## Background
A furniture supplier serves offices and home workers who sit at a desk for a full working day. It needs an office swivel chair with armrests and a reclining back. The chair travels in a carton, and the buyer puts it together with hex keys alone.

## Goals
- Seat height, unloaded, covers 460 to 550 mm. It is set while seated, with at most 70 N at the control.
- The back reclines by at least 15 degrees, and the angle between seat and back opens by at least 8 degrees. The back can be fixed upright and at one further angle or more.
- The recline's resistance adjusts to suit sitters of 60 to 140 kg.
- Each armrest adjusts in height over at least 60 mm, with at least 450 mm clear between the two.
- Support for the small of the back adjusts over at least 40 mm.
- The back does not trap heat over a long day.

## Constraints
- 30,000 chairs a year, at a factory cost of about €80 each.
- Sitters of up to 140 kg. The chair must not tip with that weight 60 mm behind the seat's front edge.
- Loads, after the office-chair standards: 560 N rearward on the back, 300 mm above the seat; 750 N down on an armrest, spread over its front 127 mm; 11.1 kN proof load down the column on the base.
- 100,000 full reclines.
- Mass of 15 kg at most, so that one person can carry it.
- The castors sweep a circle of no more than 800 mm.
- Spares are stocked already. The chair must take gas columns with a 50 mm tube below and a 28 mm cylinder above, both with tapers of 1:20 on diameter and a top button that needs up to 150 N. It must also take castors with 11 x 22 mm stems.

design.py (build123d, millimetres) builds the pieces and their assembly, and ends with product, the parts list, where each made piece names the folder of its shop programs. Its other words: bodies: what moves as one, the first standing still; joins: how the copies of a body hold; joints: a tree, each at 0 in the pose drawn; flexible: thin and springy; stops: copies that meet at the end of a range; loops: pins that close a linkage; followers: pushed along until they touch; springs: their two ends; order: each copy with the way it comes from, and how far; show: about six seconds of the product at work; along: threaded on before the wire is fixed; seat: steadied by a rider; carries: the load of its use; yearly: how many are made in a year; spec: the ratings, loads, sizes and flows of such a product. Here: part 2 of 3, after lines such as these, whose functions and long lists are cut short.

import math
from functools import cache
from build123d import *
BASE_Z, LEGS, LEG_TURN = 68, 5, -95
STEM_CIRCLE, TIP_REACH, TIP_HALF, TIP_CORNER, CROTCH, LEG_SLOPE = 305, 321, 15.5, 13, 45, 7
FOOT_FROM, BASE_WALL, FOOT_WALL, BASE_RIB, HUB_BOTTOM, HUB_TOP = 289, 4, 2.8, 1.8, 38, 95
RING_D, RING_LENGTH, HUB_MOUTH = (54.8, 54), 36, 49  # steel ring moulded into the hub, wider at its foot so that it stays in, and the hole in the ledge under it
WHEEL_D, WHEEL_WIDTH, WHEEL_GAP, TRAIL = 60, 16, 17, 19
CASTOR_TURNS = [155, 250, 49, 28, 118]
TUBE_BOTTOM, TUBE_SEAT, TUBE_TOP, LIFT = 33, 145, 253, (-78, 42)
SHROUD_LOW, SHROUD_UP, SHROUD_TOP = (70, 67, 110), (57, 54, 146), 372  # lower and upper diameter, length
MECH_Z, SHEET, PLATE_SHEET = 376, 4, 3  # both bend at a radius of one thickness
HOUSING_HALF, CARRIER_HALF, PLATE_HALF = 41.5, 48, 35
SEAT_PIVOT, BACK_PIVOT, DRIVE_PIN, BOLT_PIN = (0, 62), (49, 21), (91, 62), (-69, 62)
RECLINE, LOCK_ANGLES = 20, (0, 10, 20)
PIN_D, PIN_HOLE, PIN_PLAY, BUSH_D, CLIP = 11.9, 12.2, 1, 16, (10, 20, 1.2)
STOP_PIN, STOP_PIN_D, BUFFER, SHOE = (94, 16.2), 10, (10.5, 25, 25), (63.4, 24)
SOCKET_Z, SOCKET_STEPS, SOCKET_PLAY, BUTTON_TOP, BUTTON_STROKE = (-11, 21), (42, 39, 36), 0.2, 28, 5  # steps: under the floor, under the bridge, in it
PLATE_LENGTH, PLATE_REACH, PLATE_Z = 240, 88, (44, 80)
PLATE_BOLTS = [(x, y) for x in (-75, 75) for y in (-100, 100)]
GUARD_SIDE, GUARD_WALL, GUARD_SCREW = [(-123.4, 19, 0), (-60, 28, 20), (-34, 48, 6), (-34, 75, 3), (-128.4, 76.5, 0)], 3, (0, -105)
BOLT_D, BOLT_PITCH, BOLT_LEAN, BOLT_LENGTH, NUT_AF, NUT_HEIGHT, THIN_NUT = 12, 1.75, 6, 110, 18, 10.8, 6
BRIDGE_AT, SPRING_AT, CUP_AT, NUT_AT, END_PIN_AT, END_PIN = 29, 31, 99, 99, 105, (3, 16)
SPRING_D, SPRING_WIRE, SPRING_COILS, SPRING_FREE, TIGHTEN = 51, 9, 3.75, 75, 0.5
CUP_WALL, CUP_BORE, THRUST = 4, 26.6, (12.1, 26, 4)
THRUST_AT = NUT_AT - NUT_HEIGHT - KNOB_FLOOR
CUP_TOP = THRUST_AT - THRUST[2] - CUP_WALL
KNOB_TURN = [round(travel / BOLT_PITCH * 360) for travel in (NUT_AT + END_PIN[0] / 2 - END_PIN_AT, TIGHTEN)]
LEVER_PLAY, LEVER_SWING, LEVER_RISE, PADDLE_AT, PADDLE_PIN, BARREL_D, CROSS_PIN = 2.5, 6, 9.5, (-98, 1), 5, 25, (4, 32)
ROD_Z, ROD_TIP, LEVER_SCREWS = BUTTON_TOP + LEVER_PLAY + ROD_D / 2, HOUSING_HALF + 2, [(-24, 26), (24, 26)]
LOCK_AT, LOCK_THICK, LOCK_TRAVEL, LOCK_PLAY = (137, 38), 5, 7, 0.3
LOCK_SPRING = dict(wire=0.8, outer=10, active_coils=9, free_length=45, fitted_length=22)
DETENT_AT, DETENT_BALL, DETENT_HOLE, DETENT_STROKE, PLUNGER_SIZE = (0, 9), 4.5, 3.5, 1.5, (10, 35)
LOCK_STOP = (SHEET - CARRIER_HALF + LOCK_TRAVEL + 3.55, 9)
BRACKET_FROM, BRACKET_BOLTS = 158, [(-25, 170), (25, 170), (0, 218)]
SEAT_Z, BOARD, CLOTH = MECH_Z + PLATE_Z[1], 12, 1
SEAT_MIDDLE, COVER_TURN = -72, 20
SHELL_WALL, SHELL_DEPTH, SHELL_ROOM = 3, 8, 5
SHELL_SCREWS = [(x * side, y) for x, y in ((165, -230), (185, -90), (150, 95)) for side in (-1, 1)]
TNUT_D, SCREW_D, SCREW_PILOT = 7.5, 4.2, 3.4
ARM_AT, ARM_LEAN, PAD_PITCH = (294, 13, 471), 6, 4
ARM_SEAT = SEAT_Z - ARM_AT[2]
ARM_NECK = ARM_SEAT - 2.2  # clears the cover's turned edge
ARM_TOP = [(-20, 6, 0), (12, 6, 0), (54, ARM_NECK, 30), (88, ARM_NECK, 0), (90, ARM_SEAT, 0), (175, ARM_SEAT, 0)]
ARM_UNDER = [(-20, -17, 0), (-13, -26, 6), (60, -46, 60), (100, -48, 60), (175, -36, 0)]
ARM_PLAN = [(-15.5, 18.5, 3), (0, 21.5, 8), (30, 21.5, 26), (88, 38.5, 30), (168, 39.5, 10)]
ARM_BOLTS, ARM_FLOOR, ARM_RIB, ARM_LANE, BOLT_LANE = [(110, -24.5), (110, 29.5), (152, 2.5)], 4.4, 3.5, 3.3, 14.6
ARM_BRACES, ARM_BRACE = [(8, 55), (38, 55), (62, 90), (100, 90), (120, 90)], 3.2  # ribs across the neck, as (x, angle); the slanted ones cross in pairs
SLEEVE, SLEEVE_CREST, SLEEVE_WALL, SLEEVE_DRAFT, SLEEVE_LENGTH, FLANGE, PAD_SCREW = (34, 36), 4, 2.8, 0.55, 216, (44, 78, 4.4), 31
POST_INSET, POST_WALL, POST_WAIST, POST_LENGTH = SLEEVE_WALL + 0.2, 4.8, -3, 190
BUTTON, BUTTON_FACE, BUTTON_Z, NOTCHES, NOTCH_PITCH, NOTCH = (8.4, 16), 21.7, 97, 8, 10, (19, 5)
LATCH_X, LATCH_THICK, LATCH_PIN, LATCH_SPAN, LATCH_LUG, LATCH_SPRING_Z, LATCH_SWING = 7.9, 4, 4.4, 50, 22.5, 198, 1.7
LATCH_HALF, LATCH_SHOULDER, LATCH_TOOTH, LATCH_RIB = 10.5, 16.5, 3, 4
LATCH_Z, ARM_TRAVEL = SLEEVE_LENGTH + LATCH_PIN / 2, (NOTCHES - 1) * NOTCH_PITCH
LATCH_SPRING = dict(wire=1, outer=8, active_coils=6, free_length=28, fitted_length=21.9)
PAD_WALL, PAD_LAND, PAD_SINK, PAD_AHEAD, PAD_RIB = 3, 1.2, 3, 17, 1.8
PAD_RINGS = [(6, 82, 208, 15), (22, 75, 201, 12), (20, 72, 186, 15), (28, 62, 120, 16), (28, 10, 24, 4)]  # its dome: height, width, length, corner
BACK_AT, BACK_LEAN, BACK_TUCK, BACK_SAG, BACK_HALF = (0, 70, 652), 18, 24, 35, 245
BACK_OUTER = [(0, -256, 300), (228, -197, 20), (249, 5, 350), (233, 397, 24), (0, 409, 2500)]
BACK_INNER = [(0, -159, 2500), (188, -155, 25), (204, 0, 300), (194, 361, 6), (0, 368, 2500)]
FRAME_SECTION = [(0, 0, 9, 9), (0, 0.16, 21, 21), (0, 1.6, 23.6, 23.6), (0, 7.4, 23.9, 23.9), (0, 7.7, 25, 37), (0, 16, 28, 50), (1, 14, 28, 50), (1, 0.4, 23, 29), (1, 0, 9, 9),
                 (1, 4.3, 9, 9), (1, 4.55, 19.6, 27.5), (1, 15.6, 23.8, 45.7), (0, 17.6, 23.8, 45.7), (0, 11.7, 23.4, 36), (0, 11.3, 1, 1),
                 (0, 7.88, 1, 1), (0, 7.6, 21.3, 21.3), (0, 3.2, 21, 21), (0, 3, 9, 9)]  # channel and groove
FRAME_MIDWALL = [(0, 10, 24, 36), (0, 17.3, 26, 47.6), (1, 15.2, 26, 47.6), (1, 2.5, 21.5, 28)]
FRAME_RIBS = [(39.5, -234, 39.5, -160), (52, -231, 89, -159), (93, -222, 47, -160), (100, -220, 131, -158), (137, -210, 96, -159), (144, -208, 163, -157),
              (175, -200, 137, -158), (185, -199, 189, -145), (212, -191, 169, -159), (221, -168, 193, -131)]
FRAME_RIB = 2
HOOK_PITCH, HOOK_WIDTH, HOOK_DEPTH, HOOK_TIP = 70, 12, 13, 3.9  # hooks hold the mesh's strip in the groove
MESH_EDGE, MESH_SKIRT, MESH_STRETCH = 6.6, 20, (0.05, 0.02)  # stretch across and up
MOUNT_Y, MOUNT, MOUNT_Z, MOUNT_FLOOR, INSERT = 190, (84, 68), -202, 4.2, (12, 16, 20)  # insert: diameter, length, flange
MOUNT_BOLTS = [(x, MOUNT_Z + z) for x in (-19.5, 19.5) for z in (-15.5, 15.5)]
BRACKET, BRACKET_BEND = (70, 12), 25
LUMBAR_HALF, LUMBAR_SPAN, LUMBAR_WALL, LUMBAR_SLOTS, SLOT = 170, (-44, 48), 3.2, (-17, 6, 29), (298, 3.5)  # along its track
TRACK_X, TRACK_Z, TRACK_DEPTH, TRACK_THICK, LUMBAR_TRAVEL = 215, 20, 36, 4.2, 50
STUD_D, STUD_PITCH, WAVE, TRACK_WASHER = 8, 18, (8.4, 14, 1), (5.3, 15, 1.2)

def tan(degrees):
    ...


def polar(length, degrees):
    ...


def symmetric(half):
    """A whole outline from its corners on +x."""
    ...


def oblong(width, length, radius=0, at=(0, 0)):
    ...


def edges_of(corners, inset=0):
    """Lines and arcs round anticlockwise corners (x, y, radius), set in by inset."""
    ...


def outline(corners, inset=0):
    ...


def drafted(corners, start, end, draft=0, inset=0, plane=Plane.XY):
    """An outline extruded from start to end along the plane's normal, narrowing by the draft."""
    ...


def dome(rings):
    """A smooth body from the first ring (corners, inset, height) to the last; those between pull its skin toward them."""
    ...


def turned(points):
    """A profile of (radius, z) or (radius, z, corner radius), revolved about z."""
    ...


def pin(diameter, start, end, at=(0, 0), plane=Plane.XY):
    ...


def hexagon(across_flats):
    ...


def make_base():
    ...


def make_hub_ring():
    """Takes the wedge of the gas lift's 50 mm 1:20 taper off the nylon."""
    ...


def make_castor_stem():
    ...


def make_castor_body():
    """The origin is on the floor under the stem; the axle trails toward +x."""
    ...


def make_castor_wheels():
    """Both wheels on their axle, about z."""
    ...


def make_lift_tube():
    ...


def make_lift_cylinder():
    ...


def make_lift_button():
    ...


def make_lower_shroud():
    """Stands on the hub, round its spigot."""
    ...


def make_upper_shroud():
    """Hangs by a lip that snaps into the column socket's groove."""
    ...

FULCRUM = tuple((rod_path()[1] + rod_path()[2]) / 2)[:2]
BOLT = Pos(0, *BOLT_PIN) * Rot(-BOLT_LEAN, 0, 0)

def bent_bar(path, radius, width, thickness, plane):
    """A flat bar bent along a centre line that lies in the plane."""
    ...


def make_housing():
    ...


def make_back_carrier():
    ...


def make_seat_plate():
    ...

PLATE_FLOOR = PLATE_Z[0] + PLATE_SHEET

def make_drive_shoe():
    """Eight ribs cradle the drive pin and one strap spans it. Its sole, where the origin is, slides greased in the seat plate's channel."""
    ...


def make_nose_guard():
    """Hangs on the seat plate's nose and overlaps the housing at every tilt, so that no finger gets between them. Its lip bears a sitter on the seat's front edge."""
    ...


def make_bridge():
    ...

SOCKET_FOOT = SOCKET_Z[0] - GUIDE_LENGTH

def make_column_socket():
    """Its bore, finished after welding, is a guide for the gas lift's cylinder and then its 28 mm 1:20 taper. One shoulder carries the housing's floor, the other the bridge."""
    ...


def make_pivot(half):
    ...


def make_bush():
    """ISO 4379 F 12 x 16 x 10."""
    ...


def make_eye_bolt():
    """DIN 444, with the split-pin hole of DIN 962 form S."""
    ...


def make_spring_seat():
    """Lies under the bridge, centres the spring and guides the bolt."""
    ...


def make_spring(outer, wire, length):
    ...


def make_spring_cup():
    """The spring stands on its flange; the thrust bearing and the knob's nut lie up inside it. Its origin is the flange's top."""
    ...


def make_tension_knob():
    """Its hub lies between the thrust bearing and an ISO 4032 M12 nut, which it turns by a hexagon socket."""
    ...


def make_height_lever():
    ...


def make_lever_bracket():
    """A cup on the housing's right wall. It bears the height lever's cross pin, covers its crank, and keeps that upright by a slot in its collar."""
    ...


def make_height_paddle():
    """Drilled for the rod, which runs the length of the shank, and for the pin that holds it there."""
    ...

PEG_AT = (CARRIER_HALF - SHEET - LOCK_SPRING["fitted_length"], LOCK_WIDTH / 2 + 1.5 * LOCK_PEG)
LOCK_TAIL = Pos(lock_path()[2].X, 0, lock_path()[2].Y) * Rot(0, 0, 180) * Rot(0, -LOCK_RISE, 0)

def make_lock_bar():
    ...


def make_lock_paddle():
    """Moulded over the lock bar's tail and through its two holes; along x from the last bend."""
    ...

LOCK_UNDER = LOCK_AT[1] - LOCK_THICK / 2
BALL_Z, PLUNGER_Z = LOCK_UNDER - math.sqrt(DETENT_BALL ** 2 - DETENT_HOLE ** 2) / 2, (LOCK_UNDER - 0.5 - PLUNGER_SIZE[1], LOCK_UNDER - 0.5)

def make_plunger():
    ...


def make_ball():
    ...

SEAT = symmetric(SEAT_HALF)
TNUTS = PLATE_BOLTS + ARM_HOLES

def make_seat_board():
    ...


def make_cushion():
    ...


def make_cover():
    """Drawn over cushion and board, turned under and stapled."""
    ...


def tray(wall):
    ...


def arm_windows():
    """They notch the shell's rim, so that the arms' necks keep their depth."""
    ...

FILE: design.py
def make_under_shell():
    with BuildPart() as shell:
        add(tray(0))
        fillet(shell.faces().sort_by(Axis.Z)[-1].edges(), 1.5)
        add(tray(SHELL_WALL), mode=Mode.SUBTRACT)
        floor = SHELL_WALL - SHELL_DEPTH
        with Locations(*SHELL_SCREWS):
            add(turned([(0, floor), (4.7, floor), (4.5, 0), (0, 0)]))
            add(turned([(0, -SHELL_DEPTH), (3.6, -SHELL_DEPTH), (3.5, 1 - SHELL_DEPTH), (2, 2.5 - SHELL_DEPTH), (2, 0), (0, 0)]), mode=Mode.SUBTRACT)
        add([drafted(oblong(2 * PLATE_REACH + 4, PLATE_LENGTH + 22, 12), 0, -10, 2), *arm_windows()], mode=Mode.SUBTRACT)  # mechanism and arms bear on the board
    return shell.part


# ================================================================ Arms
LEAN = Rot(ARM_LEAN, 0, 0)
PAD = Pos(0, 0, SLEEVE_LENGTH) * Rot(-ARM_LEAN - PAD_PITCH, 0, 0) * Pos(0, -PAD_AHEAD, -PAD_SINK)
ARM_OUTLINE = [*((x, -y, r) for x, y, r in ARM_PLAN), *ARM_PLAN[::-1]]


def arm_side(top, under):
    return LEAN.inverse() * drafted([*under, *top[::-1]], -70, 70, plane=Plane.XZ)


def arm_ceiling(wall):
    """All that lies a wall's thickness under the arm's top."""
    top = [(-20, 6 - wall, 0), (11, 6 - wall, 0), (53, ARM_NECK - wall, 30), (87, ARM_NECK - wall, 0), (92, ARM_SEAT - wall, 0), (175, ARM_SEAT - wall, 0)]
    return arm_side(top, [(-20, -70, 0), (175, -70, 0)])


def faceted(radius):
    """The sleeve's section, with a crest at the front and the rear. The post and both bores are set in from it."""
    x, y = SLEEVE[0] / 2, SLEEVE[1] / 2
    return symmetric([(0, -y - SLEEVE_CREST, 0), (x, -y, radius), (x, y, radius), (0, y + SLEEVE_CREST, 0)])


def post():
    return drafted(faceted(POST_INSET + 2.5), -0.1, POST_LENGTH, inset=POST_INSET)


def rack():
    """The slot and notches in the post's inner wall."""
    notches = [oblong(*NOTCH, 0.6, at=(0, BUTTON_Z + NOTCH[1] / 2 - 0.4 + k * NOTCH_PITCH)) for k in range(NOTCHES)]
    length = ARM_TRAVEL + BUTTON[1] + 1.1
    return [drafted(c, SLEEVE[0] / 2 - 2, 8, 1, -0.1, Plane.YZ) for c in (*notches, oblong(BUTTON[0] + 0.6, length, 1, at=(0, BUTTON_Z + length / 2 - 0.9)))]


def post_bore():
    return drafted(faceted(POST_INSET + POST_WALL + 0.5), POST_WAIST, POST_LENGTH, -0.55, POST_INSET + POST_WALL)


@cache
def make_right_arm_support():
    """For the sitter's right, with the post along z; the left one is its mirror image."""
    with BuildPart() as pockets:  # open below, between six ribs that run from under the post to the bolts
        edge = lambda out: [(-11.6, ARM_LANE / 2 + out, 0), (45, ARM_LANE / 2 + out, 0), (135, BOLT_LANE / 2 + out, 0), (164.5, BOLT_LANE / 2 + out, 0)]
        flipped = lambda corners: [(x, -y, r) for x, y, r in corners[::-1]]
        second = edge(ARM_RIB) + edge(ARM_RIB + ARM_LANE)[::-1]
        third = [*edge(2 * ARM_RIB + ARM_LANE), (164.5, 35.3, 6), (88.5, 34, 26), (29.4, 17.4, 30), (0, 17.4, 0), (-11.6, 16.4, 0)]
        add([drafted(lane, POST_WAIST, -60, -0.55) for lane in (flipped(edge(0))[::-1] + edge(0)[::-1], second, flipped(second), third, flipped(third))])
        add(arm_ceiling(ARM_FLOOR), mode=Mode.INTERSECT)
        brace = drafted(oblong(120, ARM_BRACE), 0, -60, 0.5)  # the braces bear the neck's twist under a hand on the pad's front
        add([Pos(x, 0) * Rot(0, 0, turn) * brace for x, angle in ARM_BRACES for turn in {angle, 180 - angle}], mode=Mode.SUBTRACT)
    with BuildPart() as support:
        add(drafted(ARM_OUTLINE, -0.1, -60, -1))
        add(arm_side(ARM_TOP, ARM_UNDER), mode=Mode.INTERSECT)
        add(post())
        add([pockets.part, post_bore()], mode=Mode.SUBTRACT)
        add(rack(), mode=Mode.SUBTRACT)
        with Locations(*((LEAN.inverse() * Pos(x, y, ARM_SEAT - ARM_FLOOR / 2)).position for x, y in ARM_BOLTS)):
            Cylinder(3.5, 2 * ARM_FLOOR, mode=Mode.SUBTRACT)
    return support.part


def make_left_arm_support():
    return make_right_arm_support().mirror(Plane.YZ)


def button_window():
    return drafted(oblong(BUTTON[0] + 0.6, BUTTON[1] + 1, 1, at=(0, BUTTON_Z + BUTTON[1] / 2 - 0.3)), 13, 25, -0.5, plane=Plane.YZ)


def guide_lanes(gap):
    """Bars across the sleeve's bore, whose upper ends stand so far off the post. They are cored from below."""
    height = POST_LENGTH - ARM_TRAVEL - 6
    lanes = [drafted(lane, 0, height, SLEEVE_DRAFT) for k in (-1, 1) for lane in (oblong(60, 4.4, at=(0, 10 * k)), oblong(4.4, 60, at=(6.5 * k, 0)))]
    return lanes[0].fuse(*lanes[1:]) & drafted(faceted(4), height, 0, -SLEEVE_DRAFT, POST_INSET - gap)


def make_arm_sleeve():
    top = SLEEVE_LENGTH
    with BuildPart() as sleeve:
        add(drafted(faceted(4), 0, top - FLANGE[2], -SLEEVE_DRAFT))
        add(drafted(oblong(*FLANGE[:2], 8), top, top - FLANGE[2], 0.8))
        add(drafted(faceted(4), 0, top, -SLEEVE_DRAFT, SLEEVE_WALL), mode=Mode.SUBTRACT)
        add(guide_lanes(1.6))  # the post is guided by the sleeve's foot and by eight pads half way up
        add(guide_lanes(0.15), mode=Mode.SUBTRACT)
        lugs = [oblong(2.4, 4, at=(LATCH_X + i * (LATCH_PIN / 2 + 1.35), j * LATCH_LUG)) for i in (-1, 1) for j in (-1, 1)]
        add([drafted(lug, top, top + LATCH_PIN, 1) for lug in lugs])  # cradle the latch
        add([button_window(), *(pin(4.8, top - 10, top, (0, j * PAD_SCREW)) for j in (-1, 1))], mode=Mode.SUBTRACT)
    return sleeve.part


def button_core(wall=2.2):
    return drafted(oblong(*BUTTON, 0, at=(0, BUTTON_Z + BUTTON[1] / 2)), 0, BUTTON_FACE - wall, 1, wall, Plane.YZ)


def make_arm_latch():
    """Hangs in the post. Its teeth sit in a notch; pressing the button swings them out."""
    back, face = LATCH_X - LATCH_THICK / 2, LATCH_X + LATCH_THICK / 2
    with BuildPart() as latch:
        ribs = [drafted(oblong(LATCH_RIB, 2 * LATCH_Z, at=(side * (LATCH_HALF - LATCH_RIB / 2), LATCH_Z)), back, -2, 0.6, plane=Plane.YZ) for side in (-1, 1)]
        depth = [(back, BUTTON_Z + 1, 0), (back, LATCH_Z - 3, 0), (back - 7, LATCH_Z - 30, 0), (back - 7, BUTTON_Z + 48, 0), (back - 1.1, BUTTON_Z + 1.1, 0)]
        add(Compound(ribs) & drafted(depth, -20, 20, plane=Plane.XZ))  # against buckling; they taper so that the latch can be tilted in
        add(drafted(symmetric([(LATCH_HALF, BUTTON_Z, 1), (LATCH_HALF, LATCH_Z - 24, 10), (LATCH_SHOULDER, LATCH_Z - 8, 5), (LATCH_SHOULDER, LATCH_Z, 0)]), back, face, plane=Plane.YZ))
        add(pin(LATCH_PIN, -LATCH_SPAN / 2, LATCH_SPAN / 2, (LATCH_X, LATCH_Z), Plane.XZ))
        add(drafted(oblong(*BUTTON, 1, at=(0, BUTTON_Z + BUTTON[1] / 2)), face, BUTTON_FACE, 0.6, plane=Plane.YZ))
        add(drafted(oblong(NOTCH[0] - 0.6, NOTCH[1] - 0.6, 0.5, at=(0, BUTTON_Z + NOTCH[1] / 2 - 0.3)), face, face + LATCH_TOOTH, 1, plane=Plane.YZ))
        add(pin(5.5, back - 3, back, (0, LATCH_SPRING_Z), Plane.YZ))
        add([button_core(), pin(2.6, back - 3, back + 1, (0, LATCH_SPRING_Z), Plane.YZ)], mode=Mode.SUBTRACT)
    return latch.part


def pad_body(wall):
    """The pad's skin, or the room a wall inside it."""
    waist, *size = PAD_RINGS[0]
    spread = [(1, 0), (1, 0.9), (0.3, 1), (0, 1), (0, 1)]
    skin = dome([(oblong(w, l, r), wall * inward, z - wall * down) for (z, w, l, r), (inward, down) in zip(PAD_RINGS, spread)])
    land = drafted(oblong(*size), waist - PAD_LAND, waist, inset=wall)
    return PAD * skin.fuse(land, drafted(oblong(*size), waist - PAD_LAND, 1 - wall, -11 if wall else 12, wall))


def make_arm_pad():
    top = SLEEVE_LENGTH
    with BuildPart() as inside:  # two screw bosses on cross ribs, and four ribs from end to end: two bear on the latch in either arm, two on the sleeve's walls
        add([drafted(oblong(80, PAD_RIB, at=(0, j * PAD_SCREW)), top + 0.5, top + 40, -0.5) for j in (-1, 1)])
        add([drafted(oblong(PAD_RIB + 0.4, 260, at=(i * LATCH_X, 0)), top + LATCH_PIN + 0.15, top + 45, -0.5) for i in (-1, 1)])
        add([drafted(oblong(PAD_RIB, 260, at=(i * (SLEEVE[0] / 2 + 0.5), 0)), top, top + 45, -0.5) for i in (-1, 1)])
        add(PAD * drafted(oblong(200, 300), 1.5, 50) + Solid.make_cone(37, 38, 20, Plane.XY.offset(top - 1)), mode=Mode.INTERSECT)
        with Locations(*((0, j * PAD_SCREW, top) for j in (-1, 1))):
            add(Solid.make_cone(4.4, 4.8, 40))
            add(Solid.make_cone(SCREW_PILOT / 2, SCREW_PILOT / 2 - 0.4, 42), mode=Mode.SUBTRACT)
    with BuildPart() as pad:
        add(pad_body(0))
        add(pad_body(PAD_WALL), mode=Mode.SUBTRACT)
        add(inside.part & (pad_body(PAD_WALL / 2) + pin(80, top, top + 8)))
    return pad.part


# ================================================================ Back
def back_y(x, z):
    """The face of the mesh: it leans back above the knee, tucks back below it, and is hollow across."""
    above, below = z * tan(BACK_LEAN), -z * tan(BACK_TUCK)
    return (above + below) / 2 + math.hypot((above - below) / 2, 5) + BACK_SAG * (1 - (x / BACK_HALF) ** 2)


def ease(value, start, end):
    t = min(max((value - start) / (end - start), 0), 1)
    return t * t * (3 - 2 * t)


@cache
def behind(depth):
    """All that lies so far behind the face of the mesh."""
    rows = [[(x, back_y(x, z) + depth, z) for x in range(-330, 331, 110)] for z in range(-320, 481, 16)]
    return Solid.extrude(Face.make_surface_from_array_of_points(rows, tol=0.02), (0, 400, 0))


def back_loop(edge, offset, top, low):
    flat = edges_of(symmetric(BACK_INNER), -offset) if edge else edges_of(symmetric(BACK_OUTER), offset)
    lifted = lambda p: (p.X, back_y(p.X, p.Y) + low + (top - low) * ease(p.Y, 100, 380), p.Y)
    return [Edge.make_spline([lifted(e @ (k / 14)) for k in range(15)], parameters=list(range(15))) for e in flat]


def back_ring(section):
    """A section carried round the frame."""
    loops = [back_loop(*point) for point in section]
    ring = Solid(Shell([Face.make_surface_from_curves(a, b) for one, two in zip(loops, [*loops[1:], loops[0]]) for a, b in zip(one, two)]))
    return ring.fix()


def back_plate(corners, near, far, draft=0, inset=0):
    """An outline in (x, z), extruded from y = near to y = far."""
    return drafted(corners, -near, -far, draft, inset, Plane.XZ)


TRACK = Pos(0, TRACK_DEPTH + TRACK_Z * tan(BACK_LEAN), TRACK_Z) * Rot(90 - BACK_LEAN, 0, 0)  # y up the track, z forward
TRACK_ENDS = [(TRACK * Pos(0, *at)).position.Z for at in ((-STUD_PITCH - STUD_D / 2, -TRACK_THICK), (LUMBAR_TRAVEL + STUD_D / 2, 0))]


def track_layer(near, far):
    return TRACK * drafted(oblong(600, 400), -near, -far)


def on_tracks(width, extra, radius, draft=0, x=TRACK_X):
    """A plate along y over each lumbar track, so much longer than the studs' way."""
    low, high = TRACK_ENDS
    return [back_plate(oblong(width, high - low + extra, radius, at=(side * x, (low + high) / 2)), 20, 105, draft) for side in (-1, 1)]


def track_recesses(grow, floor):
    """Room for the washers, open to the rear and toward the middle."""
    return [plate & track_layer(floor, 50) for plate in on_tracks(32 + 2 * grow, 14 + 2 * grow, 9 + grow, -0.5, TRACK_X - 8)]


def ear_notches():
    return [back_plate(oblong(32, 104, at=(side * 203, 30)), -10, 70, 1) & track_layer(-60, -5.5) for side in (-1, 1)]


def frame_ribs():
    """They let the bottom rail bear the twist of the whole back."""
    ribs = []
    for p, q in ((Vector(*rib[:2]), Vector(*rib[2:])) for rib in FRAME_RIBS):
        across = Vector(0, 0, FRAME_RIB / 2).cross((q - p).normalized())
        y = back_y(*tuple((p + q) / 2)[:2])
        ribs.append(back_plate([(v.X, v.Y, 0) for v in (p - across, q - across, q + across, p + across)], y - 15, y + 75, -0.5))
    return ribs + [rib.mirror(Plane.YZ) for rib in ribs]

def along_groove(section, width):
    """A short length of a section (offset, depth), at each hook round the frame."""
    def end(at, heading):
        points = [(at + Vector(0, 0, offset).cross(heading), depth) for offset, depth in section]
        return Wire.make_polygon([(p.X, back_y(p.X, p.Y) + depth, p.Y) for p, depth in points])
    runs = [(e, round(e.length / HOOK_PITCH)) for e in edges_of(symmetric(BACK_OUTER))]
    spots = [(e @ ((k + 0.5) / n), e % ((k + 0.5) / n)) for e, n in runs for k in range(n)]
    return [Solid.make_loft([end(at + heading * side * width / 2, heading) for side in (-1, 1)], ruled=True) for at, heading in spots]


def hook_windows():
    """The mould reaches each hook's underside through the groove's floor."""
    return along_groove([(2.8, HOOK_DEPTH), (HOOK_TIP + 0.25, HOOK_DEPTH), (HOOK_TIP + 0.45, 30), (2.6, 30)], HOOK_WIDTH + 1)


def mount_block(inset):
    return back_plate(oblong(*MOUNT, 4, at=(0, MOUNT_Z)), 100, MOUNT_Y - inset, 0.5, inset)


@cache
def make_back_frame():
    channel = back_ring([(0, 9.9, 3, 3), *FRAME_MIDWALL, (1, 2, 10, 10)])
    with BuildPart() as frame:
        add(back_ring(FRAME_SECTION))
        add([channel & rib for rib in frame_ribs()])
        add(along_groove([(2.4, 9.6), (HOOK_TIP, HOOK_DEPTH - 0.8), (HOOK_TIP, HOOK_DEPTH + 0.5), (2.4, HOOK_DEPTH + 0.5)], HOOK_WIDTH))
        add(hook_windows(), mode=Mode.SUBTRACT)
        # Mount for the bracket, with bosses for four flanged inserts
        add((mount_block(0) & behind(39)) - channel)
        add([channel & back_plate(oblong(*size, at=(0, MOUNT_Z)), 100, MOUNT_Y, -0.5) for size in ((1.8, 100), (80, 2))])
        floor, boss = MOUNT_Y - MOUNT_FLOOR, MOUNT_Y - INSERT[1]
        add([back_plate(oblong(35.6, 27.6, 1, at=at), floor, 100, -0.5) for at in MOUNT_BOLTS], mode=Mode.SUBTRACT)
        add([back_plate(oblong(*size, at=at), floor, boss + 1, 0.5) for at in MOUNT_BOLTS for size in ((37, 2.8), (2.8, 29))])
        with Locations(*(Pos(x, MOUNT_Y, z) * Rot(90, 0, 0) for x, z in MOUNT_BOLTS)):
            add(Solid.make_cone(INSERT[2] / 2 + 0.2, INSERT[2] / 2, INSERT[1]))
            add(pin(INSERT[0] - 0.08, 0, INSERT[1]), mode=Mode.SUBTRACT)
        # Lumbar tracks: a flat land with a slot, and a notch in the inner wall for the pad's ear
        add([channel & land for land in track_recesses(3, 0)])
        add([*track_recesses(0, TRACK_THICK), *on_tracks(STUD_D + 0.4, 0.1, STUD_D / 2 - 0.5), *ear_notches()], mode=Mode.SUBTRACT)
    return frame.part


def make_frame_insert():
    """As long as its boss, so that the bolt clamps steel on steel; its knurl is drawn as pressed in."""
    d, length, flange = INSERT
    with BuildPart() as insert:
        add(turned([(4, 0), (d / 2 - 0.5, 0), (d / 2, 1.5), (d / 2, length), (flange / 2, length), (flange / 2, length + 2), (4, length + 2)]))
    return insert.part


def mesh_plug(inset, depth):
    return back_plate(symmetric(BACK_OUTER), -20, 260, inset=inset) & behind(depth)


def make_mesh():
    """Cut under size, stretched over the frame's ridge and turned down into its groove."""
    with BuildPart() as mesh:
        add(mesh_plug(MESH_EDGE, 0))
        fillet(max(mesh.faces().filter_by(lambda f: f.normal_at().Y < -0.5), key=lambda f: f.area).edges(), CLOTH)
        add([mesh_plug(MESH_EDGE + CLOTH, CLOTH), behind(MESH_SKIRT)], mode=Mode.SUBTRACT)
    return mesh.part


def make_edge_strip():
    """Sewn to the mesh. Its barb springs out under the frame's hooks."""
    barb = HOOK_DEPTH + 0.1
    section = [(MESH_EDGE, 11), (5.2, 11), (5.2, 18), (HOOK_TIP + 0.25, barb), (HOOK_TIP - 0.75, barb), (4.4, MESH_SKIRT), (MESH_EDGE, MESH_SKIRT)]
    with BuildPart() as strip:
        add(back_ring([(0, offset, depth, depth) for offset, depth in section]))
    return strip.part


@cache
def lumbar_behind(depth):
    """The pad follows the mesh, and steps back at its ends to two flat ears."""
    def y(x, z):
        ear = ease(abs(x), LUMBAR_HALF, 205)
        return (back_y(x, z) + 5) * (1 - ear) + (z * tan(BACK_LEAN) + TRACK_DEPTH - 10) * ear + depth
    across = [0, 50, 100, 135, 156, 168, 177, 186, 195, 204, 214, 226, 242, 265]
    rows = [[(x, y(x, z), z) for x in [*(-x for x in across[:0:-1]), *across]] for z in range(-80, 129, 8)]
    return TRACK.inverse() * Solid.extrude(Face.make_surface_from_array_of_points(rows, tol=0.05), (0, 200, 0))


def make_lumbar_pad():
    (low, high), ear, top = LUMBAR_SPAN, TRACK_X + 8, 8
    with BuildPart() as pad:
        with BuildSketch():
            add(outline(symmetric([(LUMBAR_HALF - 5, low, 60), (ear, low + 6, 3), (ear, top, 3), (LUMBAR_HALF + 4, top, 10), (LUMBAR_HALF, high, 12)])))
            with Locations(*((0, y) for y in LUMBAR_SLOTS)):
                SlotOverall(*SLOT, mode=Mode.SUBTRACT)
        extrude(amount=40, both=True)
        add(lumbar_behind(0), mode=Mode.INTERSECT)
        add(lumbar_behind(LUMBAR_WALL), mode=Mode.SUBTRACT)
        # Two runners a side slide on the frame's track, and their studs in its slot. The screw seats on the longer stud, which sets the wave washer's room
        runner = lambda stud: turned([(0, -stud), (STUD_D / 2 - 0.05, -stud), (STUD_D / 2, 0), (5.8, 0), (6, 11), (0, 11)])
        with Locations((-TRACK_X, 0), (TRACK_X, 0)):
            add([runner(TRACK_THICK + WAVE[2]), Pos(0, -STUD_PITCH) * runner(TRACK_THICK), drafted(oblong(2.4, STUD_PITCH, at=(0, -STUD_PITCH / 2)), 0.5, 11, -0.6)])
            add([pin(SCREW_PILOT, -10, 20), Pos(0, -STUD_PITCH, -2) * Solid.make_cone(1.8, 2.2, 22)], mode=Mode.SUBTRACT)
    return pad.part


def bracket_path():
    """The bracket's centre line, as (y, z) in the mechanism's frame."""
    y, z = BACK_AT[1] + MOUNT_Y + BRACKET[1] / 2, SHEET + BRACKET[1] / 2
    return [Vector(BRACKET_FROM, z), Vector(y, z), Vector(y, BACK_AT[2] - MECH_Z + MOUNT_Z + MOUNT[1] / 2 - 1)]


BRACKET_HOLES = [(x, z + BACK_AT[2] - MECH_Z) for x, z in MOUNT_BOLTS]


def make_back_bracket():
    with BuildPart() as bracket:
        add(bent_bar(bracket_path(), BRACKET_BEND, *BRACKET, Plane.YZ))
        add([*(pin(8, 0, 20, at) for at in BRACKET_BOLTS), *(pin(9, -300, -240, at, Plane.XZ) for at in BRACKET_HOLES)], mode=Mode.SUBTRACT)
    return bracket.part


# ================================================================ Standard parts
def make_button_bolt(d, length):
    """ISO 7380."""
    head, height = 1.75 * d / 2, 0.55 * d
    with BuildPart() as bolt:
        add(turned([(0, -length), (d / 2 - 0.6, -length), (d / 2, 0.6 - length), (d / 2, 0), (head, 0), (head, 0.15 * height), (0.9 * head, 0.42 * height, d / 4), (0.42 * head, height), (0, height)]))
        add(drafted(hexagon({4: 2.5, 6: 4, 8: 5}[d]), height * 0.4, height), mode=Mode.SUBTRACT)
    return bolt.part


def make_tapping_screw(length):
    with BuildPart() as screw:
        add(turned([(0, -length), (0.4, -length), (SCREW_D / 2, 3.36 - length), (SCREW_D / 2, 0), (4, 0), (4, 2), (2.6, 3.5), (0, 3.5)]))
    return screw.part


def make_wood_screw():
    with BuildPart() as screw:
        add(turned([(0, -16), (0.15, -16), (1.75, -11.8), (1.75, -1.75), (3.5, 0), (0, 0)]))
    return screw.part


def make_nut(d, across_flats, height):
    with BuildPart() as nut:
        add(drafted(hexagon(across_flats), 0, height))
        add(pin(d, 0, height), mode=Mode.SUBTRACT)
    return nut.part


def make_washer(bore, outside, thickness):
    with BuildPart() as washer:
        add(turned([(bore / 2, 0), (outside / 2, 0), (outside / 2, thickness), (bore / 2, thickness)]))
    return washer.part


def make_clip():
    with BuildPart() as clip:
        add(make_washer(*CLIP))
        add(drafted(oblong(12, 8.3, at=(6, 0)), 0, CLIP[2]), mode=Mode.SUBTRACT)
    return clip.part


def make_stop_pin():
    r, half = STOP_PIN_D / 2 + 0.005, HOUSING_HALF + 1
    with BuildPart() as dowel:
        add(turned([(0, -half), (r - 0.4, -half), (r, 1 - half), (r, half - 1), (r - 0.4, half), (0, half)]))
    return dowel.part


def make_spring_pin(d, length):
    """ISO 8752, as squeezed in its hole."""
    with BuildPart() as tube:
        add(Pos(0, 0, -length / 2) * make_washer(0.6 * d, d + 0.04, length))
    return tube.part


def make_cap_screw():
    """ISO 4762 M4 x 5."""
    with BuildPart() as screw:
        add(turned([(0, -5), (1.55, -5), (2, -4.5), (2, 0), (3.5, 0), (3.5, 3.6), (3.15, 4), (0, 4)]))
        add(drafted(hexagon(3), 1.8, 4), mode=Mode.SUBTRACT)
    return screw.part


def make_grooved_pin():
    r = PADDLE_PIN / 2 + 0.02  # its grooves, as squeezed in the rod
    with BuildPart() as grooved:
        add(turned([(0, -BARREL_D), (r - 0.4, -BARREL_D), (r, 1.5 - BARREL_D), (r, 0), (4.4, 0), (3.6, 3.2, 3), (0, 3.2)]))
    return grooved.part


def make_tee_nut():
    with BuildPart() as nut:
        add(turned([(3, -9), (TNUT_D / 2, -9), (TNUT_D / 2, 0), (9.5, 0), (9.5, 1), (3, 1)]))
    return nut.part


def make_staple():
    with BuildPart() as staple:
        add(drafted(symmetric([(6.4, -0.6, 0), (6.4, 8, 0), (5.8, 8, 0), (5.8, 0, 0)]), -0.45, 0.45, plane=Plane.XZ))
    return staple.part


# ================================================================ Places
MECH, SEAT_PLACE, BACK, FLIP = Pos(0, 0, MECH_Z), Pos(0, 0, SEAT_Z), Pos(BACK_AT), Rot(180, 0, 0)
RIGHT, LEFT, FRONT = Rot(0, -90, 0), Rot(0, 90, 0), Rot(90, 0, 0)  # turn a piece's z that way
LOCK = MECH * Pos(0, LOCK_AT[0])
PEG, DETENT = LOCK * Pos(*PEG_AT, LOCK_AT[1]) * LEFT, LOCK * Pos(*DETENT_AT)
STEMS = [polar(STEM_CIRCLE, LEG_TURN + k * 360 / LEGS) for k in range(LEGS)]
CASTORS = [Pos(at) * Rot(0, 0, turn) for at, turn in zip(STEMS, CASTOR_TURNS)]
AXLES = [castor * Pos(TRAIL, 0, WHEEL_D / 2) * FRONT for castor in CASTORS]
PIVOTS = [(SEAT_PIVOT, HOUSING_HALF), (BACK_PIVOT, CARRIER_HALF), (DRIVE_PIN, CARRIER_HALF), (BOLT_PIN, PLATE_HALF)]
POSTS = [Pos(side * ARM_AT[0], *ARM_AT[1:]) * LEAN for side in (-1, 1)]
SLEEVES = [POSTS[0], POSTS[1] * Rot(0, 0, 180)]
SPRING_SEAT = Pos(LATCH_X - LATCH_THICK / 2, 0, LATCH_SPRING_Z) * RIGHT
STAPLES = [(e @ t, e % t) for e in edges_of(SEAT, COVER_TURN / 2) if e.length > 100 for t in ((0.15, 0.5, 0.85) if e.length > 200 else (0.5,))]
down_bolt = lambda distance: MECH * BOLT * Pos(0, 0, -distance)

if __name__ == "__main__":
    stem, castor, wheels, bush, clip, long_pivot = make_castor_stem(), make_castor_body(), make_castor_wheels(), make_bush(), make_clip(), make_pivot(CARRIER_HALF)
    sleeve, latch, pad, latch_spring = make_arm_sleeve(), make_arm_latch(), make_arm_pad(), make_spring(LATCH_SPRING["outer"], LATCH_SPRING["wire"], LATCH_SPRING["fitted_length"])
    tapping_screw, stop_nut, wood_screw, tee_nut, staple = make_tapping_screw(16), make_nut(BOLT_D, NUT_AF, THIN_NUT), make_wood_screw(), make_tee_nut(), make_staple()
    washer, wave, track_washer, buffer, insert = make_washer(6.4, 12, 1.6), make_washer(*WAVE), make_washer(*TRACK_WASHER), make_washer(*BUFFER), make_frame_insert()
    small_bolt, seat_bolt, carrier_bolt, frame_bolt = make_button_bolt(4, 8), make_button_bolt(6, 16), make_button_bolt(8, 16), make_button_bolt(8, 25)
    seat_fixings = [SEAT_PLACE * Pos(*at, -(PLATE_SHEET if at in PLATE_BOLTS else ARM_FLOOR)) * FLIP for at in TNUTS]
    lumbar_fixings = [BACK * TRACK * Pos(side * TRACK_X, 0, -TRACK_THICK) * FLIP for side in (-1, 1)]
    assembly = Compound(children=[
        Pos(0, 0, BASE_Z) * Rot(0, 0, LEG_TURN - 180 / LEGS) * make_base(),  # Base-1
        Pos(0, 0, TUBE_SEAT - RING_LENGTH) * make_hub_ring(),  # Hub ring-1
        *[Pos(at.X, at.Y, BASE_Z) * stem for at in STEMS],  # Castor stem
        *[place * castor for place in CASTORS],  # Castor body
        *[place * wheels for place in AXLES],  # Castor wheels
        Pos(0, 0, 0) * make_lift_tube(),  # Lift tube-1
        MECH * make_lift_cylinder(),  # Lift cylinder-1
        MECH * Pos(0, 0, BUTTON_TOP) * make_lift_button(),  # Lift button-1
        Pos(0, 0, BASE_Z + HUB_TOP) * make_lower_shroud(),  # Lower shroud-1
        Pos(0, 0, SHROUD_TOP) * make_upper_shroud(),  # Upper shroud-1
        MECH * make_housing(),  # Housing-1
        MECH * make_bridge(),  # Bridge-1
        MECH * Pos(0, 0, SOCKET_FOOT) * make_column_socket(),  # Column socket-1
        MECH * Pos(0, *STOP_PIN) * LEFT * make_stop_pin(),  # Stop pin-1
        *[MECH * Pos(SHEET - HOUSING_HALF + k * BUFFER[2], *STOP_PIN) * LEFT * buffer for k in range(3)],  # Buffer
        MECH * make_back_carrier(),  # Back carrier-1
        MECH * make_seat_plate(),  # Seat plate-1
        MECH * Pos(0, DRIVE_PIN[0], PLATE_FLOOR) * make_drive_shoe(),  # Drive shoe-1
        MECH * make_nose_guard(),  # Nose guard-1
        MECH * Pos(*GUARD_SCREW, PLATE_FLOOR + GUARD_WALL) * make_button_bolt(4, 6),  # Guard screw-1
        *[MECH * Pos(x, *at) * way * bush for at, half in ((SEAT_PIVOT, PLATE_HALF), (BACK_PIVOT, HOUSING_HALF)) for x, way in ((-half, RIGHT), (half, LEFT))],  # Bush
        MECH * Pos(-HOUSING_HALF - PIN_PLAY / 2, *SEAT_PIVOT) * RIGHT * make_pivot(HOUSING_HALF),  # Seat pivot pin-1
        *[MECH * Pos(-CARRIER_HALF - PIN_PLAY / 2, *at) * RIGHT * long_pivot for at in (BACK_PIVOT, DRIVE_PIN)],  # Carrier pin
        MECH * Pos(-PLATE_HALF - PIN_PLAY / 2, *BOLT_PIN) * RIGHT * make_pivot(PLATE_HALF),  # Eye pin-1
        *[MECH * Pos(half + PIN_PLAY / 2 + 0.02, *at) * LEFT * Rot(0, 0, 180) * clip for at, half in PIVOTS],  # Clip
        down_bolt(0) * make_eye_bolt(),  # Eye bolt-1
        down_bolt(BRIDGE_AT) * make_spring_seat(),  # Spring seat-1
        down_bolt(CUP_AT) * make_spring(SPRING_D, SPRING_WIRE, CUP_AT - SPRING_AT),  # Tension spring-1
        *[down_bolt(CUP_TOP - TIGHTEN - THIN_NUT * k) * stop_nut for k in (1, 0)],  # Stop nut
        down_bolt(CUP_AT) * make_spring_cup(),  # Spring cup-1
        down_bolt(THRUST_AT) * make_washer(*THRUST),  # Thrust bearing-1
        down_bolt(BOLT_LENGTH) * make_tension_knob(),  # Tension knob-1
        down_bolt(NUT_AT) * make_nut(BOLT_D, NUT_AF, NUT_HEIGHT),  # Tension nut-1
        down_bolt(END_PIN_AT) * LEFT * make_spring_pin(*END_PIN),  # End pin-1
        MECH * make_height_lever(),  # Height lever-1
        MECH * Pos(FULCRUM[0], 0, FULCRUM[1]) * FRONT * make_spring_pin(*CROSS_PIN),  # Cross pin-1
        MECH * make_lever_bracket(),  # Lever bracket-1
        *[MECH * Pos(-HOUSING_HALF - 4, *at) * RIGHT * small_bolt for at in LEVER_SCREWS],  # Lever screw
        MECH * Pos(PADDLE_AT[0], 0, PADDLE_AT[1]) * Rot(0, 0, 180) * Rot(0, -LEVER_RISE, 0) * make_height_paddle(),  # Height paddle-1
        MECH * Pos(PADDLE_AT[0], -BARREL_D / 2, PADDLE_AT[1]) * FRONT * make_grooved_pin(),  # Paddle pin-1
        LOCK * make_lock_bar(),  # Lock bar-1

        LOCK * LOCK_TAIL * make_lock_paddle(),  # Lock paddle-1
        PEG * make_spring(LOCK_SPRING["outer"], LOCK_SPRING["wire"], LOCK_SPRING["fitted_length"]),  # Lock spring-1
        LOCK * Pos(*LOCK_STOP, LOCK_UNDER + LOCK_THICK) * make_cap_screw(),  # Stop screw-1
        DETENT * make_plunger(),  # Detent plunger-1
        DETENT * Pos(0, 0, BALL_Z) * make_ball(),  # Detent ball-1
        DETENT * Pos(0, 0, SHEET) * make_nut(PLUNGER_SIZE[0], 16, 5),  # Detent nut-1
        SEAT_PLACE * make_seat_board(),  # Seat board-1
        *[SEAT_PLACE * Pos(*at, BOARD) * tee_nut for at in TNUTS],  # Tee nut
        SEAT_PLACE * make_cushion(),  # Cushion-1
        SEAT_PLACE * make_cover(),  # Cover-1
        *[SEAT_PLACE * Pos(0, 0, -CLOTH) * Location(Plane(at, way, (0, 0, 1))) * staple for at, way in STAPLES],  # Staple
        SEAT_PLACE * make_under_shell(),  # Under shell-1
        *[SEAT_PLACE * Pos(*at, 1 - SHELL_DEPTH) * FLIP * wood_screw for at in SHELL_SCREWS],  # Shell screw
        *[place * washer for place in seat_fixings],  # Seat washer
        *[place * Pos(0, 0, 1.6) * seat_bolt for place in seat_fixings],  # Seat bolt
        POSTS[0] * make_right_arm_support(),  # Right arm support-1
        POSTS[1] * make_left_arm_support(),  # Left arm support-1
        *[place * sleeve for place in SLEEVES],  # Arm sleeve
        *[place * latch for place in SLEEVES],  # Arm latch
        *[place * SPRING_SEAT * latch_spring for place in SLEEVES],  # Latch spring
        *[place * pad for place in POSTS],  # Arm pad
        *[place * Pos(0, j * PAD_SCREW, SLEEVE_LENGTH - FLANGE[2]) * FLIP * tapping_screw for place in POSTS for j in (-1, 1)],  # Pad screw
        MECH * make_back_bracket(),  # Back bracket-1
        *[MECH * Pos(*at) * FLIP * carrier_bolt for at in BRACKET_BOLTS],  # Carrier bolt
        BACK * make_back_frame(),  # Back frame-1
        *[BACK * Pos(x, MOUNT_Y, z) * FRONT * insert for x, z in MOUNT_BOLTS],  # Frame insert
        *[BACK * Pos(x, MOUNT_Y + BRACKET[1], z) * FRONT * FLIP * frame_bolt for x, z in MOUNT_BOLTS],  # Frame bolt
        BACK * TRACK * make_lumbar_pad(),  # Lumbar pad-1
        *[place * wave for place in lumbar_fixings],  # Wave washer
        *[place * Pos(0, 0, WAVE[2]) * track_washer for place in lumbar_fixings],  # Lumbar washer
        *[place * Pos(0, 0, WAVE[2] + TRACK_WASHER[2]) * tapping_screw for place in lumbar_fixings],  # Lumbar screw
        BACK * make_mesh(),  # Mesh-1
        BACK * make_edge_strip(),  # Edge strip-1
    ])


def spot(place):
    return list(place.position)


def way(place, direction=(0, 0, 1)):
    return list((place * Pos(direction)).position - place.position)


def copies(name, count, first=1):
    return [f"{name}-{k}" for k in range(first, first + count)]


def put(names, direction=None, travel=40, **more):
    return {"put": [names] if isinstance(names, str) else names, **({"from": list(direction), "travel": travel} if direction else {}), **more}


def made(name, material, finish, **more):
    return {name: {"folder": name.lower().replace(" ", "_"), "material": material, "finish": finish, **more}}


def hinge(name, on, moves, place, axis, **more):
    return {"name": name, "type": "hinge", "on": on, "moves": moves, "at": spot(place), "axis": list(axis), **more}


def slide(name, on, moves, place, axis, travel, **more):
    return {**hinge(name, on, moves, place, axis, range=list(travel), **more), "type": "slide"}


X, Y, UP, DOWN = (1, 0, 0), (0, 1, 0), (0, 0, 1), (0, 0, -1)
TO_RIGHT, TO_FRONT = (-1, 0, 0), (0, -1, 0)
WHITE, BLACK, GREY, PAINT = "#f1f0ee plastic", "black plastic", "#a3a19e plastic", "black paint"
NYLON, STEEL = "PA6-GF30", "structural steel S355"
CASTOR, GAS_LIFT, PLUNGER = "twin-wheel castor 60 mm, 11 x 22 grip-ring stem", "gas lift class 4, 120 mm stroke, 350 N, self-locking", "long ball spring plunger M10 x 35, 30 N"
ARMS = [(1, "right", "Right arm support-1"), (2, "left", "Left arm support-1")]
on_mech = lambda point: MECH * Pos(0, *point)
bolt_down, rod_out = way(BOLT, DOWN), [-math.cos(math.radians(LEVER_RISE)), 0, math.sin(math.radians(LEVER_RISE))]

product = {
    "name": "Mesh-back office swivel chair",
    "yearly": 30000,
    "pieces": {
        **made("Base", NYLON, WHITE), **made("Hub ring", STEEL, "zinc steel"), **made("Lower shroud", "PP", WHITE), **made("Upper shroud", "PP", WHITE),
        **made("Housing", STEEL, PAINT), **made("Bridge", STEEL, PAINT), **made("Column socket", STEEL, PAINT),
        **made("Back carrier", STEEL, PAINT), **made("Seat plate", STEEL, PAINT), **made("Drive shoe", "acetal (POM)", BLACK), **made("Nose guard", "PP", BLACK),
        **made("Seat pivot pin", "bolt steel 23MnB4", "zinc steel"), **made("Carrier pin", "bolt steel 23MnB4", "zinc steel"), **made("Eye pin", "bolt steel 23MnB4", "zinc steel"),
        **made("Spring seat", "PA6", BLACK), **made("Spring cup", "sintered steel", "blackened steel"), **made("Tension knob", NYLON, BLACK),
        **made("Tension spring", "spring steel", "blackened steel"),  # oil-tempered silicon-chromium wire (EN 10270-2 FDSiCr), shot peened and preset
        **made("Lever bracket", NYLON, BLACK), **made("Height lever", "steel C45", "blackened steel"), **made("Height paddle", NYLON, BLACK),
        **made("Lock bar", "steel C45", "blackened steel"), **made("Lock paddle", NYLON, BLACK), **made("Lock spring", "spring steel", "blackened steel"),
        **made("Seat board", "plywood", "plywood"), **made("Cushion", "foam", "#e8dfb8 foam"), **made("Cover", "fabric", "#7b96ae fabric"), **made("Under shell", "PP", WHITE),
        **made("Right arm support", NYLON, WHITE), **made("Left arm support", NYLON, WHITE), **made("Arm sleeve", NYLON, WHITE),
        **made("Arm latch", NYLON, WHITE), **made("Latch spring", "spring steel", "blackened steel"), **made("Arm pad", NYLON, WHITE),
        **made("Back bracket", STEEL, PAINT), **made("Back frame", NYLON, WHITE), **made("Lumbar pad", "PP-GF30", "#c9cccd plastic"),
        **made("Mesh", "fabric", "#7d8285 clear"),
        "Edge strip": {"bought": "barbed mesh retaining strip 3.5 x 9, from the reel", "material": "PVC", "finish": GREY, "flexible": True},
        # The castors, the gas lift and the plunger are bought as units, and their insides are not drawn
        "Castor stem": {"bought": CASTOR, "material": "steel", "finish": "zinc steel"},
        "Castor body": {"bought": CASTOR, "material": "PA6", "finish": GREY},
        "Castor wheels": {"bought": CASTOR, "material": "PA6", "finish": GREY},
        "Lift tube": {"bought": GAS_LIFT, "material": "steel", "finish": PAINT, "grams": 480},
        "Lift cylinder": {"bought": GAS_LIFT, "material": "steel", "finish": "blackened steel", "grams": 520},
        "Lift button": {"bought": GAS_LIFT, "material": "acetal (POM)", "finish": WHITE},
        "Detent plunger": {"bought": PLUNGER, "material": "steel", "finish": "blackened steel", "threads": [{"male": True, "d": PLUNGER_SIZE[0], "pitch": 1.5, "from": [0, 0, PLUNGER_Z[0]], "to": [0, 0, PLUNGER_Z[1]]}]},
        "Detent ball": {"bought": PLUNGER, "material": "steel", "finish": "steel"},
        "Eye bolt": {"bought": "eye bolt DIN 444 LB M12x110 8.8, with split-pin hole", "material": "steel", "finish": "zinc steel",
                     "threads": [{"male": True, "d": BOLT_D, "pitch": BOLT_PITCH, "from": [0, 0, -20], "to": [0, 0, -BOLT_LENGTH]}]},
        "Thrust bearing": {"bought": "needle thrust bearing AXK 1226 with two AS washers", "material": "steel", "finish": "steel"},
        "End pin": {"bought": "spring pin ISO 8752 3 x 16", "material": "spring steel", "finish": "blackened steel"},
        "Bush": {"bought": "flanged bronze bush ISO 4379 F 12 x 16 x 10", "material": "phosphor bronze", "finish": "bronze"},
        "Stop pin": {"bought": "dowel pin ISO 8734 10 m6 x 85", "material": "steel", "finish": "steel"},
        "Buffer": {"bought": "polyurethane elastomer spring ISO 10069 25 x 10.5 x 25, 90 Shore A", "material": "TPU", "finish": "black rubber"},
        "Paddle pin": {"bought": "round-head grooved pin ISO 8746 5 x 25", "material": "steel", "finish": "zinc steel"},
        "Cross pin": {"bought": "spring pin ISO 8752 4 x 32", "material": "spring steel", "finish": "blackened steel"},
        "Tee nut": {"bought": "pronged tee nut M6 x 9", "material": "steel", "finish": "zinc steel", "threads": [{"male": False, "d": 6, "pitch": 1, "from": [0, 0, -9], "to": [0, 0, 1]}]},
        "Staple": {"bought": "upholstery staple 12.8 x 8", "material": "steel", "finish": "zinc steel"},
        "Frame insert": {"bought": "flanged knurled press-in insert M8 x 16", "material": "steel", "finish": "zinc steel",
                         "threads": [{"male": False, "d": 8, "pitch": 1.25, "from": [0, 0, 0], "to": [0, 0, INSERT[1] + 2]}]},
        "Wave washer": {"bought": "wave spring washer 8.4 x 14, free height 2.4, 40 N at 1", "material": "spring steel", "finish": "blackened steel", "flexible": True},
        "Lumbar washer": {"bought": "large washer ISO 7093 5.3 x 15 x 1.2", "material": "steel", "finish": "zinc steel"},
        "Tension nut": {"bought": "ISO4032 M12"}, "Stop nut": {"bought": "ISO4035 M12"}, "Detent nut": {"bought": "ISO4035 M10"},
        "Clip": {"bought": "DIN6799 10"}, "Seat washer": {"bought": "ISO7089 M6"},
        "Shell screw": {"bought": "WOOD 3.5x16"}, "Pad screw": {"bought": "TAPPING 4.2x16"}, "Lumbar screw": {"bought": "TAPPING 4.2x16"},
        # These six come with a thread-locking patch
        "Seat bolt": {"bought": "ISO7380 M6x16"}, "Carrier bolt": {"bought": "ISO7380 M8x16"}, "Frame bolt": {"bought": "ISO7380 M8x25"},
        "Lever screw": {"bought": "ISO7380 M4x8"}, "Guard screw": {"bought": "ISO7380 M4x6"}, "Stop screw": {"bought": "ISO4762 M4x5"},
    },
    "bodies": {
        "base": ["Base-1", "Hub ring-1", "Lift tube-1", "Lower shroud-1", *copies("Castor stem", LEGS)],
        **{f"castor {k}": [f"Castor body-{k}"] for k in range(1, LEGS + 1)},
        **{f"wheels {k}": [f"Castor wheels-{k}"] for k in range(1, LEGS + 1)},
        "column": ["Lift cylinder-1", "Upper shroud-1", "Housing-1", "Bridge-1", "Column socket-1", "Seat pivot pin-1", "Clip-1", "Bush-3", "Bush-4", "Spring seat-1",
                   "Tension spring-1", "Lever bracket-1", *copies("Lever screw", 2), "Stop pin-1", *copies("Buffer", 3)],
        "button": ["Lift button-1"], "height lever": ["Height lever-1", "Cross pin-1", "Height paddle-1", "Paddle pin-1"],
        "lock": ["Lock bar-1", "Lock paddle-1", "Stop screw-1"], "ball": ["Detent ball-1"], "shoe": ["Drive shoe-1"],
        "back": ["Back carrier-1", *copies("Carrier pin", 2), "Clip-2", "Clip-3", "Back bracket-1", *copies("Carrier bolt", 3), "Back frame-1", *copies("Frame insert", 4),
                 *copies("Frame bolt", 4), "Mesh-1", "Edge strip-1", "Detent plunger-1", "Detent nut-1", "Lock spring-1"],
        "lumbar": ["Lumbar pad-1", *copies("Wave washer", 2), *copies("Lumbar washer", 2), *copies("Lumbar screw", 2)],
        "seat": ["Seat plate-1", "Bush-1", "Bush-2", "Eye pin-1", "Clip-4", "Seat board-1", *copies("Tee nut", 10), "Cushion-1", "Cover-1", *copies("Staple", len(STAPLES)), "Under shell-1",
                 *copies("Shell screw", 6), *copies("Seat washer", 10), *copies("Seat bolt", 10), "Right arm support-1", "Left arm support-1", "Nose guard-1", "Guard screw-1"],
        "bolt": ["Eye bolt-1", *copies("Stop nut", 2), "End pin-1"], "knob": ["Tension knob-1", "Tension nut-1", "Thrust bearing-1", "Spring cup-1"],
        **{f"{side} arm": [f"Arm sleeve-{k}", f"Arm pad-{k}", f"Latch spring-{k}", *copies("Pad screw", 2, 2 * k - 1)] for k, side, _ in ARMS},
        **{f"{side} latch": [f"Arm latch-{k}"] for k, side, _ in ARMS},
    },
    "joins": [
        *([stem, "Base-1", "press"] for stem in copies("Castor stem", LEGS)),  # each stem's sprung grip ring holds it
        ["Base-1", "Hub ring-1", "overmould"], ["Stop pin-1", "Housing-1", "press"], ["End pin-1", "Eye bolt-1", "press"],
        ["Lift tube-1", "Hub ring-1", "press"], ["Lift cylinder-1", "Column socket-1", "press"],
        ["Lower shroud-1", "Base-1", "rests"], ["Upper shroud-1", "Column socket-1", "snap"],
        ["Column socket-1", "Housing-1", "weld"], ["Bridge-1", "Housing-1", "weld"], ["Column socket-1", "Bridge-1", "weld"],  # MIG fillets
        *([f"Bush-{k}", "Seat plate-1" if k < 3 else "Housing-1", "press"] for k in range(1, 5)),
        ["Cross pin-1", "Height lever-1", "press"], ["Paddle pin-1", "Height lever-1", "press"], ["Lock paddle-1", "Lock bar-1", "overmould"],
        *([nut, "Seat board-1", "press"] for nut in copies("Tee nut", 10)),  # their prongs bite into the board and are not drawn
        ["Cushion-1", "Seat board-1", "glue"],
        *([insert, "Back frame-1", "press"] for insert in copies("Frame insert", 4)), ["Tension nut-1", "Tension knob-1", "press"],  # their bolts draw them home
        ["Edge strip-1", "Mesh-1", "sew"], ["Edge strip-1", "Back frame-1", "snap"],
    ],
    "joints": [
        *(hinge(f"castor swivel {k}", "base", f"castor {k}", place * Pos(0, 0, BASE_Z - 10), UP) for k, place in enumerate(CASTORS, 1)),
        *(hinge(f"wheel {k}", f"castor {k}", f"wheels {k}", place, way(place)) for k, place in enumerate(AXLES, 1)),
        # The lever frees only the height; the seat swivels at any time. The gas lift's own stops and valve are inside it
        {**slide("lift", "base", "column", Pos(0, 0, TUBE_TOP), UP, LIFT, holds_by=["Lift cylinder-1", "Lift tube-1"], after={"height lever": LEVER_SWING}), "type": "turn-slide"},
        hinge("height lever", "column", "height lever", MECH * Pos(FULCRUM[0], 0, FULCRUM[1]), Y, range=[0, LEVER_SWING], holds_by="hand"),
        slide("button", "column", "button", on_mech((0, BUTTON_TOP)), UP, (-BUTTON_STROKE, 0)),
        hinge("recline", "column", "back", on_mech(BACK_PIVOT), TO_RIGHT, range=[0, RECLINE]),  # with the lock pushed in
        hinge("seat tilt", "column", "seat", on_mech(SEAT_PIVOT), TO_RIGHT),
        hinge("bolt swing", "seat", "bolt", on_mech(BOLT_PIN), X),
        {**hinge("shoe", "seat", "shoe", on_mech(DRIVE_PIN), Y), "type": "slide"},
        {**hinge("tension", "bolt", "knob", down_bolt(NUT_AT), way(BOLT), range=list(KNOB_TURN), pitch=BOLT_PITCH), "type": "screw"},
        # Once pulled out of its detent, the bar is carried on by its spring as soon as the back passes one of LOCK_ANGLES
        slide("lock", "back", "lock", on_mech(LOCK_AT), X, (-LOCK_TRAVEL, 0), holds_by=["Detent ball-1", "Lock bar-1"]),
        slide("detent", "back", "ball", DETENT * Pos(0, 0, BALL_Z), UP, (-DETENT_STROKE, 0)),
        slide("lumbar", "back", "lumbar", BACK * TRACK, way(TRACK, Y), (0, LUMBAR_TRAVEL), holds_by=["Wave washer-1", "Back frame-1"]),
        # Each latch is sprung shut, and is open only while a finger holds it
        *(slide(f"{side} arm", "seat", f"{side} arm", POSTS[k - 1], way(LEAN), (0, ARM_TRAVEL), after={f"{side} latch": LATCH_SWING}, holds_by=[f"Arm latch-{k}", support]) for k, side, support in ARMS),
        *(hinge(f"{side} latch", f"{side} arm", f"{side} latch", SLEEVES[k - 1] * Pos(LATCH_X, 0, LATCH_Z), way(SLEEVES[k - 1], Y), range=[0, LATCH_SWING]) for k, side, _ in ARMS),
    ],
    "loops": [
        {"between": ["shoe", "back"], "at": spot(on_mech(DRIVE_PIN)), "axis": X},
        {"between": ["bolt", "column"], "type": "slot", "at": spot(down_bolt(BRIDGE_AT)), "axis": X, "along": way(BOLT)},
    ],
    "followers": [{"joint": "button", "between": ["Lift button-1", "Height lever-1"], "toward": 1}, {"joint": "detent", "between": ["Detent ball-1", "Lock bar-1"], "toward": 1}],
